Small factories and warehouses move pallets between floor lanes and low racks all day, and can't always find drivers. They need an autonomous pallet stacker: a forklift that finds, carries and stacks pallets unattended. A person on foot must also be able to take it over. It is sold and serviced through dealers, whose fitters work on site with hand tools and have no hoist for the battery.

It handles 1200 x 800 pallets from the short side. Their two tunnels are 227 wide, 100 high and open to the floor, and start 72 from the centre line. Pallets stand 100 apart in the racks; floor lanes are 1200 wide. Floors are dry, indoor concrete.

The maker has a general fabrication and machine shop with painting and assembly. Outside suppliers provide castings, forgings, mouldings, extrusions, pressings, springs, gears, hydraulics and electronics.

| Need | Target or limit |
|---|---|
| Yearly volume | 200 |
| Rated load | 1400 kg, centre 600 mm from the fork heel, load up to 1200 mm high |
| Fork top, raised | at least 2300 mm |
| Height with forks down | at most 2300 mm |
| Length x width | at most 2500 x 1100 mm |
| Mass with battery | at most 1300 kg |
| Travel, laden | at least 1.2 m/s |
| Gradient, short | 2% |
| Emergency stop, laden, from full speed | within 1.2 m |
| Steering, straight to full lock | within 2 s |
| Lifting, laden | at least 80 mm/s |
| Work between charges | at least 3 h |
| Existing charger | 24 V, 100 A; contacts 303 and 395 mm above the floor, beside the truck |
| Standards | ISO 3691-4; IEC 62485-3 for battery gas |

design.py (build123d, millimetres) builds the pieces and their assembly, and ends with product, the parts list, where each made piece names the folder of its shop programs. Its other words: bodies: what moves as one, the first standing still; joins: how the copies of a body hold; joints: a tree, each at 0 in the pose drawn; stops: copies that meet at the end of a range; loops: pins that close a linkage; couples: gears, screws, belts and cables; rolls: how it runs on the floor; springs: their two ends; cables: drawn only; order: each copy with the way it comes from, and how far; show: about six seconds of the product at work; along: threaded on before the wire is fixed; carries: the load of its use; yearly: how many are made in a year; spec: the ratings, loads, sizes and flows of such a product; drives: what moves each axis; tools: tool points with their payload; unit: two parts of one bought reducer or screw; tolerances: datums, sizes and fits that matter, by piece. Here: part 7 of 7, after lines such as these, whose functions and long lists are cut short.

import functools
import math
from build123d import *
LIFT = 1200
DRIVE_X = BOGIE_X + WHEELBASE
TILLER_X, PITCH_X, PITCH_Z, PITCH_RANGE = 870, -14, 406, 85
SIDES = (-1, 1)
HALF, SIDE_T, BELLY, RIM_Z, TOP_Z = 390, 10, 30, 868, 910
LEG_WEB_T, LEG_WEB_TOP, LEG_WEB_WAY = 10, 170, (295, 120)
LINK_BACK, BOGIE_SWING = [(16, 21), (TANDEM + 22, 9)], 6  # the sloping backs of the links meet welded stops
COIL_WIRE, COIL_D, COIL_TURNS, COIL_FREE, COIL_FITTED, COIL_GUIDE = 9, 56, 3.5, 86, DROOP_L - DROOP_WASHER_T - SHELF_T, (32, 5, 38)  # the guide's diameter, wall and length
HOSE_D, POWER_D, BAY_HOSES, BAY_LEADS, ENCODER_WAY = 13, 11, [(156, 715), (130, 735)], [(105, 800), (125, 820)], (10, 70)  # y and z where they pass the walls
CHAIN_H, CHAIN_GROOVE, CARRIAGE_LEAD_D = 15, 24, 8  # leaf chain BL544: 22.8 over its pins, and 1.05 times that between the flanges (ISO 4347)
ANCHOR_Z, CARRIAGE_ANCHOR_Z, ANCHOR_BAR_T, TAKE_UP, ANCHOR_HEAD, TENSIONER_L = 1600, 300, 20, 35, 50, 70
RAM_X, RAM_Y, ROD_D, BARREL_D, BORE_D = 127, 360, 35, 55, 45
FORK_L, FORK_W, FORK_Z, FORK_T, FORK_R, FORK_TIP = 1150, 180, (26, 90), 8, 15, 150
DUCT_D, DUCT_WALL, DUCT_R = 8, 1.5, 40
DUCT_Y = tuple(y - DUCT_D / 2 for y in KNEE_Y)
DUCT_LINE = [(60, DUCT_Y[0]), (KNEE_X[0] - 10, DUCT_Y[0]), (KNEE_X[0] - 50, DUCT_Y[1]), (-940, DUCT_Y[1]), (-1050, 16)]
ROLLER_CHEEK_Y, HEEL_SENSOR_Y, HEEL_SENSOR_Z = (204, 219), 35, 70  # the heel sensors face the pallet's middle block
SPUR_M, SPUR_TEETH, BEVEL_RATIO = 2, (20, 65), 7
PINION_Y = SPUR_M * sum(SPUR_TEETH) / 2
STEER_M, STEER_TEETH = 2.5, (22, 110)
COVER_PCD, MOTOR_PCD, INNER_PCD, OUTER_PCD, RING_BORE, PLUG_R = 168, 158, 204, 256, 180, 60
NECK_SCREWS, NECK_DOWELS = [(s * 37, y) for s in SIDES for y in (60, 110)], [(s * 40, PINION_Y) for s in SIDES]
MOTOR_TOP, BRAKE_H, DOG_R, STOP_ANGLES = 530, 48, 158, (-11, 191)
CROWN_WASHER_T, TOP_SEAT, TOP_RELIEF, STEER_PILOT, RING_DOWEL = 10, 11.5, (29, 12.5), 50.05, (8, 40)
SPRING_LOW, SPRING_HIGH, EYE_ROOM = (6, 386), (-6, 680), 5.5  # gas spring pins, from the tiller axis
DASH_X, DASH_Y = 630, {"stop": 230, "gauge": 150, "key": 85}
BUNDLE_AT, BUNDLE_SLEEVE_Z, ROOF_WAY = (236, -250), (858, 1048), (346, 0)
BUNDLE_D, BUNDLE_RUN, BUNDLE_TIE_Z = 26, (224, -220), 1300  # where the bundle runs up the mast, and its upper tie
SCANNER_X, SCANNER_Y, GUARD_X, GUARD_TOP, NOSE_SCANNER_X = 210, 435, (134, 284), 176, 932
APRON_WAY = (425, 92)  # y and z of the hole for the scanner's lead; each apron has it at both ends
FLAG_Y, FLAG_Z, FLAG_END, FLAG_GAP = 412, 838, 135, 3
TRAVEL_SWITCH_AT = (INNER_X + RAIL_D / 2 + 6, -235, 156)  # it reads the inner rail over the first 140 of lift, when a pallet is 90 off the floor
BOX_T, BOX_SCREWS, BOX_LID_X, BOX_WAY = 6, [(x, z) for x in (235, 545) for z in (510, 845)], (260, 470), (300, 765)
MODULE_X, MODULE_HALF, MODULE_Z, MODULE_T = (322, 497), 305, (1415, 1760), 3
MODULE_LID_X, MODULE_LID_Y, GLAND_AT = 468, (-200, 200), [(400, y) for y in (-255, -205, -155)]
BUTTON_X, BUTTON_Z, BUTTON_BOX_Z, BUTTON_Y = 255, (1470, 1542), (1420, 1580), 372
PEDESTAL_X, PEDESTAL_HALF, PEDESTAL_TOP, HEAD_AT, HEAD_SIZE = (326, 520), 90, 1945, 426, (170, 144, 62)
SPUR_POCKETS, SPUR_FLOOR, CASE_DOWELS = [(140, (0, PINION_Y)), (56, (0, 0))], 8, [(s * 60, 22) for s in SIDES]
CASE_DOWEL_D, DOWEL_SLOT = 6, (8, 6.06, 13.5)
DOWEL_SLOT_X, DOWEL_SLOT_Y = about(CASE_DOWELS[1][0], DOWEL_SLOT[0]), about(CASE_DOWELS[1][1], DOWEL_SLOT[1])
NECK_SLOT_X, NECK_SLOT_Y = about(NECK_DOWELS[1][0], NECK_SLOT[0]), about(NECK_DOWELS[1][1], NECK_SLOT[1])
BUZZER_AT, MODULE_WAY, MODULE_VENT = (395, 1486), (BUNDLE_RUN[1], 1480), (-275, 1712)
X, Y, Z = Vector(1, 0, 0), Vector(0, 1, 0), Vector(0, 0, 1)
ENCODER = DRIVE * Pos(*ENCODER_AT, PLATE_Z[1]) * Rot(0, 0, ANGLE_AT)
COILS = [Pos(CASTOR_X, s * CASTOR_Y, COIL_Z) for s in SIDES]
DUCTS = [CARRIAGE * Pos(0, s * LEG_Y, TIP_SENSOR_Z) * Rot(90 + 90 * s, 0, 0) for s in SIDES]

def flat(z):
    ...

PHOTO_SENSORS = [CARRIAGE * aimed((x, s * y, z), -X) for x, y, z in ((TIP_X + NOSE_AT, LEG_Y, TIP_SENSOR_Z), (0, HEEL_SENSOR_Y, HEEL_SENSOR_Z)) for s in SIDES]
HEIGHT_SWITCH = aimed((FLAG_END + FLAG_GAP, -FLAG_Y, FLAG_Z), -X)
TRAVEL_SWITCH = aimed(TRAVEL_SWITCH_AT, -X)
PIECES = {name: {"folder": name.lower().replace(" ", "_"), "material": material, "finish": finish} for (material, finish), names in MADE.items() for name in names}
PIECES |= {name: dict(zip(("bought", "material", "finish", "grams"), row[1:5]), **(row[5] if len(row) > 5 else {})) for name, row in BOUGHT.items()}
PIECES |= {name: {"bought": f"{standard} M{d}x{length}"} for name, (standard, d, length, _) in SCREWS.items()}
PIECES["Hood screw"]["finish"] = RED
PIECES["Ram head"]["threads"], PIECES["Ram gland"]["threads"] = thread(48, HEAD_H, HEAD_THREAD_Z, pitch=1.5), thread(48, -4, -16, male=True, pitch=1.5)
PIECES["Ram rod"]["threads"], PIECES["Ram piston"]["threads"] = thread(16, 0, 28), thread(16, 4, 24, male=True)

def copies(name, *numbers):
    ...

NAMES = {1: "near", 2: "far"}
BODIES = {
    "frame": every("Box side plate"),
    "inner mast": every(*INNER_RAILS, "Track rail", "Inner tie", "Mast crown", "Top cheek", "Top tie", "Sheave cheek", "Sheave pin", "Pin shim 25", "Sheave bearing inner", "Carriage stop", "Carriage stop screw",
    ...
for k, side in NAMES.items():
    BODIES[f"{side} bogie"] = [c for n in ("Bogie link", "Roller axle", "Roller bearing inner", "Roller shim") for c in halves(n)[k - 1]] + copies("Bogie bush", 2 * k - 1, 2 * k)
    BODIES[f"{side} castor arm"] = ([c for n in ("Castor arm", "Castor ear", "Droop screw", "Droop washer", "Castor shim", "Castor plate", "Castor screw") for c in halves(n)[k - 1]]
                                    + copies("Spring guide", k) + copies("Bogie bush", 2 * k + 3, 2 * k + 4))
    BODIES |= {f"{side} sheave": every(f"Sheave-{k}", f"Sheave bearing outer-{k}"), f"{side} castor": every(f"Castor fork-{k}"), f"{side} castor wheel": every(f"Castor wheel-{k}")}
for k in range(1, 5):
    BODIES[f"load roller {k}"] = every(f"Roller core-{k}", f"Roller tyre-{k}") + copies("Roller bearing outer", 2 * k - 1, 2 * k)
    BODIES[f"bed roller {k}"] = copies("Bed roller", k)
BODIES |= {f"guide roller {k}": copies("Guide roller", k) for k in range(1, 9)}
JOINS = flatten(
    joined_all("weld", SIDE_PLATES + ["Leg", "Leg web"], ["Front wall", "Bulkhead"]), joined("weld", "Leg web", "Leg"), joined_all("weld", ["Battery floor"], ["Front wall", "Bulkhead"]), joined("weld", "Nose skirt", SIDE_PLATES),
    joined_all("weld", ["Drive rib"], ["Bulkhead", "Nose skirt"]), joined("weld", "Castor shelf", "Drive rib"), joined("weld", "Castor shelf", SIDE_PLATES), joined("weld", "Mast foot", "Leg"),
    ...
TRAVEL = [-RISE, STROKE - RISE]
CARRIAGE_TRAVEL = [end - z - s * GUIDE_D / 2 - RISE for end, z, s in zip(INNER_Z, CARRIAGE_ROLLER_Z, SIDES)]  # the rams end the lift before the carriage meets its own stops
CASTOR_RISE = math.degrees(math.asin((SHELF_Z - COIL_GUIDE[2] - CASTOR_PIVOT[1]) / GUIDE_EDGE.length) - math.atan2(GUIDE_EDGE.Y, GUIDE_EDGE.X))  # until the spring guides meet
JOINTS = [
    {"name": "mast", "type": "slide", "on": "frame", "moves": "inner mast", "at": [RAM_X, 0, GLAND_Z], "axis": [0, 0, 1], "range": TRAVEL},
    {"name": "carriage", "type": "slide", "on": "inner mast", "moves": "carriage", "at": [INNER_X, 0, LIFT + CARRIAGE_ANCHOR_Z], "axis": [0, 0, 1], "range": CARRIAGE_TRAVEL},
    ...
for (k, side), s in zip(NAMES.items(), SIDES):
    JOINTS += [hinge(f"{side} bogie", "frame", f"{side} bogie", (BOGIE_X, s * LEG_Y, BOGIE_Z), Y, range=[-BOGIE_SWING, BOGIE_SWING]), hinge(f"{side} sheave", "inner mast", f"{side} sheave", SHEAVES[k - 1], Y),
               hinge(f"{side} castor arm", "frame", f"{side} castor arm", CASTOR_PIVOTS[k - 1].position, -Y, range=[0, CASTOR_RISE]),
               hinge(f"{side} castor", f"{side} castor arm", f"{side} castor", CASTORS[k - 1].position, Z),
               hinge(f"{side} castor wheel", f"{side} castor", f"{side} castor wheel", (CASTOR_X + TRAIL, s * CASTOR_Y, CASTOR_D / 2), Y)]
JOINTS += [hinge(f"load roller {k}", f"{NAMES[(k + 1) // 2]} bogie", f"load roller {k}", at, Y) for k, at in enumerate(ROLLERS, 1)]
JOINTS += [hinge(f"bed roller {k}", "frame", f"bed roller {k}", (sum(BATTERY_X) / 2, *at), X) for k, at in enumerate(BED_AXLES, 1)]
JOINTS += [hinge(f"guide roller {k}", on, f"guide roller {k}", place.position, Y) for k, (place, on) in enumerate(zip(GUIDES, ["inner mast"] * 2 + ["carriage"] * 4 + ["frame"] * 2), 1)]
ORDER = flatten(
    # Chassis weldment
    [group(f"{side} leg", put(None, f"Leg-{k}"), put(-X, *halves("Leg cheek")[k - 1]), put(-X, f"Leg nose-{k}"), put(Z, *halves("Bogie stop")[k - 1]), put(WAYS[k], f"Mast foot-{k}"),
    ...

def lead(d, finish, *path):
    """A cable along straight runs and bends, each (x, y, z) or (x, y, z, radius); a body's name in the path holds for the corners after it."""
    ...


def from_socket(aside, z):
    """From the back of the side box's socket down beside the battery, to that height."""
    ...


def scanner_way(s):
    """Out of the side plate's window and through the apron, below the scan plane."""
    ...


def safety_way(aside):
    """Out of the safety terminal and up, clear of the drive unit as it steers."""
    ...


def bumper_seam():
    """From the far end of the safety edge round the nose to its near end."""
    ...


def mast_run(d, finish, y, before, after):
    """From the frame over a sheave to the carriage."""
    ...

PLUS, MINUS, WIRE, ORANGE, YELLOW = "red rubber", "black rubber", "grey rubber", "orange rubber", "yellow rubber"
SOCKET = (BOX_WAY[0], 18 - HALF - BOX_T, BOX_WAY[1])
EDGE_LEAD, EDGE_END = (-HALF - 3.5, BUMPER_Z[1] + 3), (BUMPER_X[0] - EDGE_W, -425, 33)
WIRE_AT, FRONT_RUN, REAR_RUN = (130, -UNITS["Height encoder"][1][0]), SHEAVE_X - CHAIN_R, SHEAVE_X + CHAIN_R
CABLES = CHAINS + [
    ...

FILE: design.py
    lead(6, YELLOW, *safety_way(2), (560, 20, 750), (678, 12, 750), "drive unit", (678, 12, 635), (590, 0, 625), (590, 0, 589), (615, 0, 589)),  # motor encoder
    lead(5, YELLOW, *safety_way(10), (560, 28, 740), (678, 2, 740), "drive unit", (678, 2, 650), (738, 0, 620), (738, 0, 560), (DRIVE_X + 64, 0, 560)),  # brake
    lead(5, YELLOW, *safety_way(18), (650, 120, 760), (DASH_X, DASH_Y["stop"], 810), (DASH_X, DASH_Y["stop"], 866.5)),  # dash stop button
    lead(5, YELLOW, *safety_way(26), (DASH_X, DASH_Y["key"] + 5, 760), (DASH_X, DASH_Y["key"] + 5, 865)),  # key position
    lead(5, YELLOW, *safety_way(42), (DRIVE_X, DOG_R, 700), (DRIVE_X, DOG_R, 380)),  # centre switch
    lead(6, YELLOW, *safety_way(34), (610, -205, 690), *[(ENCODER * Pos(x, 0, z)).position for x, z in ((70, 280), (70, 45), (42, 45))]),  # steering encoder
    lead(4, YELLOW, (HEIGHT_SWITCH * flat(-65)).position, (260, -FLAG_Y, FLAG_Z), (330, -FLAG_Y, 800), (385, -FLAG_Y, 800)),  # height switch
    # The side box's socket
    lead(9, YELLOW, (385, -445, 765), (BOX_WAY[0], -445, 765), (BOX_WAY[0], -HALF - BOX_T - 16, 765)),
    lead(BUNDLE_D, "#c3c8d8 plastic", SOCKET, (*BUNDLE_AT, BOX_WAY[1]), (*BUNDLE_AT, BUNDLE_SLEEVE_Z[1] + 40), (*BUNDLE_RUN, BUNDLE_TIE_Z - 100), (*BUNDLE_RUN, MODULE_WAY[1]), (MODULE_X[0] - 16, *MODULE_WAY)),  # mast bundle
    lead(6, WIRE, *from_socket(9, APRON_WAY[1]), *scanner_way(-1)),  # side scanners
    lead(6, WIRE, *from_socket(2, LEG_WEB_WAY[1]), (BOX_WAY[0] + 2, 250, LEG_WEB_WAY[1]), (BOX_WAY[0] + 9, 340, APRON_WAY[1]), *scanner_way(1)),  # under the battery
    lead(6, YELLOW, *from_socket(-8, 110), (BOX_WAY[0] - 8, -60, 110), (260, *ENCODER_WAY), (170, *ENCODER_WAY), (170, -20, ENCODER_WAY[1])),  # height encoder
    lead(5, YELLOW, *from_socket(-15, LEG_WEB_WAY[1]), (BOX_WAY[0] - 15, TRAVEL_SWITCH_AT[1], LEG_WEB_WAY[1]), (BOX_WAY[0] - 15, *TRAVEL_SWITCH_AT[1:]), (TRAVEL_SWITCH * flat(-80)).position),  # travel switch
    # The bumper edge's lead lies on the bumper plate, between scanner and side plate; the return from its far end lies in the seam
    lead(5, "white rubber", *from_socket(16, 76), (BOX_WAY[0] + 16, EDGE_LEAD[0], 76), (GUARD_X[1] - 10, *EDGE_LEAD), (GUARD_X[0] - 10, *EDGE_LEAD), (EDGE_END[0] - 17, EDGE_END[1] + 6, EDGE_LEAD[1] + 4, 15),
         (EDGE_END[0] - 17, *EDGE_END[1:], 15), EDGE_END),
    {"d": 5, "finish": "white rubber", "through": bumper_seam()},
    # Mast module
    lead(6, WIRE, (340, -220, 1480), (400, -220, 1480), (400, -180, 1568), (373, -180, 1568)), lead(6, WIRE, (373, -140, 1568), (435, -140, 1568), (435, 0, 1523), (410, 0, 1523)),
    *[lead(5, finish, (x, y, MODULE_Z[0] + 11), (x, y, 1468), (365, end, 1468), (340, end, 1468)) for (x, y), end, finish in zip(GLAND_AT, (-228, -220, -212), (YELLOW, YELLOW, WIRE))],  # glands to the bundle's socket
    lead(4, WIRE, (BUZZER_AT[0], -275, BUZZER_AT[1]), (BUZZER_AT[0], -228, BUZZER_AT[1]), (340, -228, 1486)),
    lead(6, MINUS, (350, -120, 1666), (350, -120, 1720), (346, 0, 1720), (346, 0, 1860), (321, -62, 1925), (321, -62, 1995), (334, -15, 1995), (334, -15, 1915), (396, 0, 1915), (396, 0, 1962), (HEAD_AT, 0, 1985),
         (HEAD_AT, 0, 2007)),  # lidar
    lead(4, MINUS, (350, -130, 1666), (350, -130, 1735), (346, 5.2, 1735), (346, 5.2, 1810), (303, -70, 1875, 30), (303, -70, 1925, 24), (385, -37, 1925), (385, -37, 1880)),  # navigation camera
    lead(4, MINUS, (440, 40, 1870), (530, 40, 1900), (555, 40, 1985), (555, 24, 1985)),  # spot lamp
    lead(11, MINUS, (400, -255, 1389), (390, -255, 1215, 65), (255, -288, 1215, 65), (255, -288, BUTTON_Z[0]), (255, -328.5, BUTTON_Z[0])),  # loops to the button boxes
    lead(11, MINUS, (400, -205, 1389), (415, -205, 1210, 80), (250, -190, 1210, 80), (255, -180, BUTTON_Z[0]), (255, 328.5, BUTTON_Z[0])),
    *[lead(4, WIRE, (260, s * 328.5, BUTTON_Z[0] + 7), (260, s * 305, BUTTON_Z[0] + 7), (255, s * 305, BUTTON_Z[1]), (255, s * 327, BUTTON_Z[1])) for s in SIDES],
    lead(5, MINUS, (404, -155, 1389), (428, -155, 1205, 30), (370, -125, 1205, 30), (385, -100, 1375), (385, -71, 1375)),  # radio
    # Carriage: its lead has a pulley of its own; the draw wire; heel and tip sensors
    mast_run(CARRIAGE_LEAD_D, MINUS, 0, [(398, -155, 1389), (398, -155, 1280, 100), (REAR_RUN, 0, 1280, 100), (REAR_RUN, 0, ANCHOR_Z + 40)],
             [(FRONT_RUN, 0, LIFT + CARRIAGE_ANCHOR_Z + 40), (FRONT_RUN, 0, LIFT + 175), (52, 0, LIFT + 175)]),
    lead(1.5, "steel", (*WIRE_AT, 136), "carriage", (*WIRE_AT, LIFT + CARRIAGE_ANCHOR_Z)),
    *[lead(4, MINUS, "carriage", (52, s * 15, LIFT + 175), (90, s * 15, LIFT + 175), (90, s * HEEL_SENSOR_Y, LIFT + HEEL_SENSOR_Z), (44, s * HEEL_SENSOR_Y, LIFT + HEEL_SENSOR_Z)) for s in SIDES],
    *[lead(4, MINUS, "carriage", (52, s * 10, LIFT + 165), (80, s * 10, LIFT + 165), *[(*(duct * Pos(x, y)).position, r) for x, y, r in [(80, DUCT_Y[0], 14), *[(*p, DUCT_R) for p in DUCT_LINE[1:-1]]]],
           (sensor * flat(-66.6)).position, (sensor * flat(-44)).position) for s, duct, sensor in zip(SIDES, DUCTS, PHOTO_SENSORS)],
]

RAM_AREA = math.pi * ROD_D ** 2 / 4
STEER_RATIO = STEER_TEETH[1] / STEER_TEETH[0]

product = {
    "name": "Driverless pallet stacker, 1400 kg",
    "yearly": 200,
    "pieces": PIECES,
    "bodies": BODIES,
    "joins": JOINS,
    "joints": JOINTS,
    "stops": [{"joint": "mast", "at": TRAVEL[0], "between": ["Ram piston-1", "Ram base-1"]}, {"joint": "mast", "at": TRAVEL[1], "between": ["Ram stop tube-1", "Ram gland-1"]},
              {"joint": "carriage", "at": CARRIAGE_TRAVEL[0], "between": ["Guide roller-3", "Carriage stop-1"]}, {"joint": "carriage", "at": CARRIAGE_TRAVEL[1], "between": ["Guide roller-4", "Mast crown-1"]},
              *[{"joint": f"{side} bogie", "at": s * BOGIE_SWING, "between": [f"Bogie link-{2 * k}", f"Bogie stop-{4 * k - (s > 0)}"]} for k, side in NAMES.items() for s in SIDES],
              *[{"joint": f"{side} castor arm", "at": 0, "between": [f"Droop washer-{k}", f"Castor shelf-{k}"]} for k, side in NAMES.items()],
              *[{"joint": f"{side} castor arm", "at": CASTOR_RISE, "between": copies("Spring guide", k, k + 2)} for k, side in NAMES.items()],
              *[{"joint": "tiller swing", "at": s * 90, "between": ["Swing lug-1", f"Swing stop-{k}"]} for k, s in zip(NAMES, SIDES)],
              *[{"joint": "tiller pitch", "at": at, "between": ["Tiller foot-1", "Tiller stop bar-1"]} for at in (0, PITCH_RANGE)]],
    "springs": [{"copy": f"Castor spring-{k}", "from": [f"{side} castor arm", list(COILS[k - 1].position)], "to": ["frame", list(COILS[k - 1].position + Z * COIL_FITTED)]} for k, side in NAMES.items()],
    "loops": [{"between": ["tiller yoke", "gas spring rod"], "at": [TILLER_X + SPRING_LOW[0], 0, SPRING_LOW[1]], "axis": [0, 1, 0]}],
    "couples": [{"follows": "carriage", "drive": "mast", "ratio": 1, "cable": True},
                {"follows": "bevel pinion", "drive": "traction", "ratio": BEVEL_RATIO, "between": ["Bevel pinion-1", "Crown wheel-1"], "unit": True},
                {"follows": "traction rotor", "drive": "bevel pinion", "ratio": -SPUR_TEETH[1] / SPUR_TEETH[0], "between": ["Motor pinion-1", "Spur wheel-1"]},
                {"follows": "steering pinion", "drive": "steering", "ratio": -STEER_RATIO, "between": ["Steering pinion-1", "Ring gear-1"]},
                {"follows": "encoder pinion", "drive": "steering", "ratio": -STEER_RATIO, "between": ["Encoder pinion-1", "Ring gear-1"]}],
    "rolls": {"along": [1, 0, 0], "driven_by": "traction",
              "wheels": [["traction", "Drive tyre-1"], *[[f"load roller {k}", f"Roller tyre-{k}"] for k in range(1, 5)], *[[f"{side} castor wheel", f"Castor wheel-{k}"] for k, side in NAMES.items()]]},
    # Traction: 4 N m (12.5 peak) through 22.75:1. Steering: 1.27 N m through 250:1. Lift: two rams at 18 MPa (20 at the relief valve) on 5.6 l/min.
    "drives": [{"joint": "traction", "by": ["Traction motor-1", "Traction rotor-1"], "rated": 88, "peak": 270, "speed": 685, "brake": True},
               {"joint": "steering", "by": ["Steering motor-1", "Steering shaft-1"], "rated": 200, "peak": 400, "speed": 60},
               {"joint": "mast", "by": ["Ram barrel-1", "Ram rod-1"], "rated": round(2 * RAM_AREA * 18), "peak": round(2 * RAM_AREA * 20), "speed": 48, "brake": True}],
    "tools": [{"on": "Fork-1", "at": [-600, 0, FORK_Z[1] + LIFT], "payload_kg": 1400}],
    "carries": [{"on": ["Fork-1", "Fork-2"], "newtons": 13700}],
    "cables": CABLES,
    "order": ORDER,
    # The case top's datums: its underside, the motor's pilot and the bearing seat. The spur case's: its underside and the two dowel holes for the top
    "tolerances": {"Case top": {"datums": [[0, -MOTOR_PCD / 2, 0], [0, 0, TOP_SEAT / 2], [0, PINION_Y, TOP_SEAT / 2]],
                                "features": [{"at": [*CASE_DOWELS[0], DOWEL_SLOT[2] / 2], "size": "H7", "position": 0.03},
                                             *[{"at": [CASE_DOWELS[1][0], y, DOWEL_SLOT[2] / 2], "place": 0.02} for y in DOWEL_SLOT_Y]]},
                   "Spur case": {"datums": [[0, 0, 0], *[[*at, SPUR_FLOOR] for at in CASE_DOWELS]],
                                 "features": [{"at": [*NECK_DOWELS[0], SPUR_FLOOR / 2], "size": "H7", "position": 0.03},
                                              *[{"at": [NECK_DOWELS[1][0], y, SPUR_FLOOR / 2], "place": 0.02} for y in NECK_SLOT_Y]]}},
    "show": [{"move": {"mast": -450}, "seconds": 1.2}, {"move": {"traction": -540}, "seconds": 1.4}, {"move": {"mast": 600}, "seconds": 2}, {"move": {"mast": 0}, "seconds": 1.2},
             {"move": {"traction": 0}, "seconds": 1.2}, {"move": {"steering": 80, "tiller swing": 45}, "seconds": 0.8}, {"move": {"steering": 0, "tiller swing": 0}, "seconds": 0.8}],
    # The loads: the relief valve's pressure, the brake's torque at the wheel, and a hand's full force.
    "spec": {"grams": 1150000, "volts": 24, "watts": 3900,
             "loads": [{"in": "Ram barrel-1", "bar": 200}, {"joint": "traction", "newton_metres": 364}, {"joint": "tiller pitch", "newtons": 400}]},
}
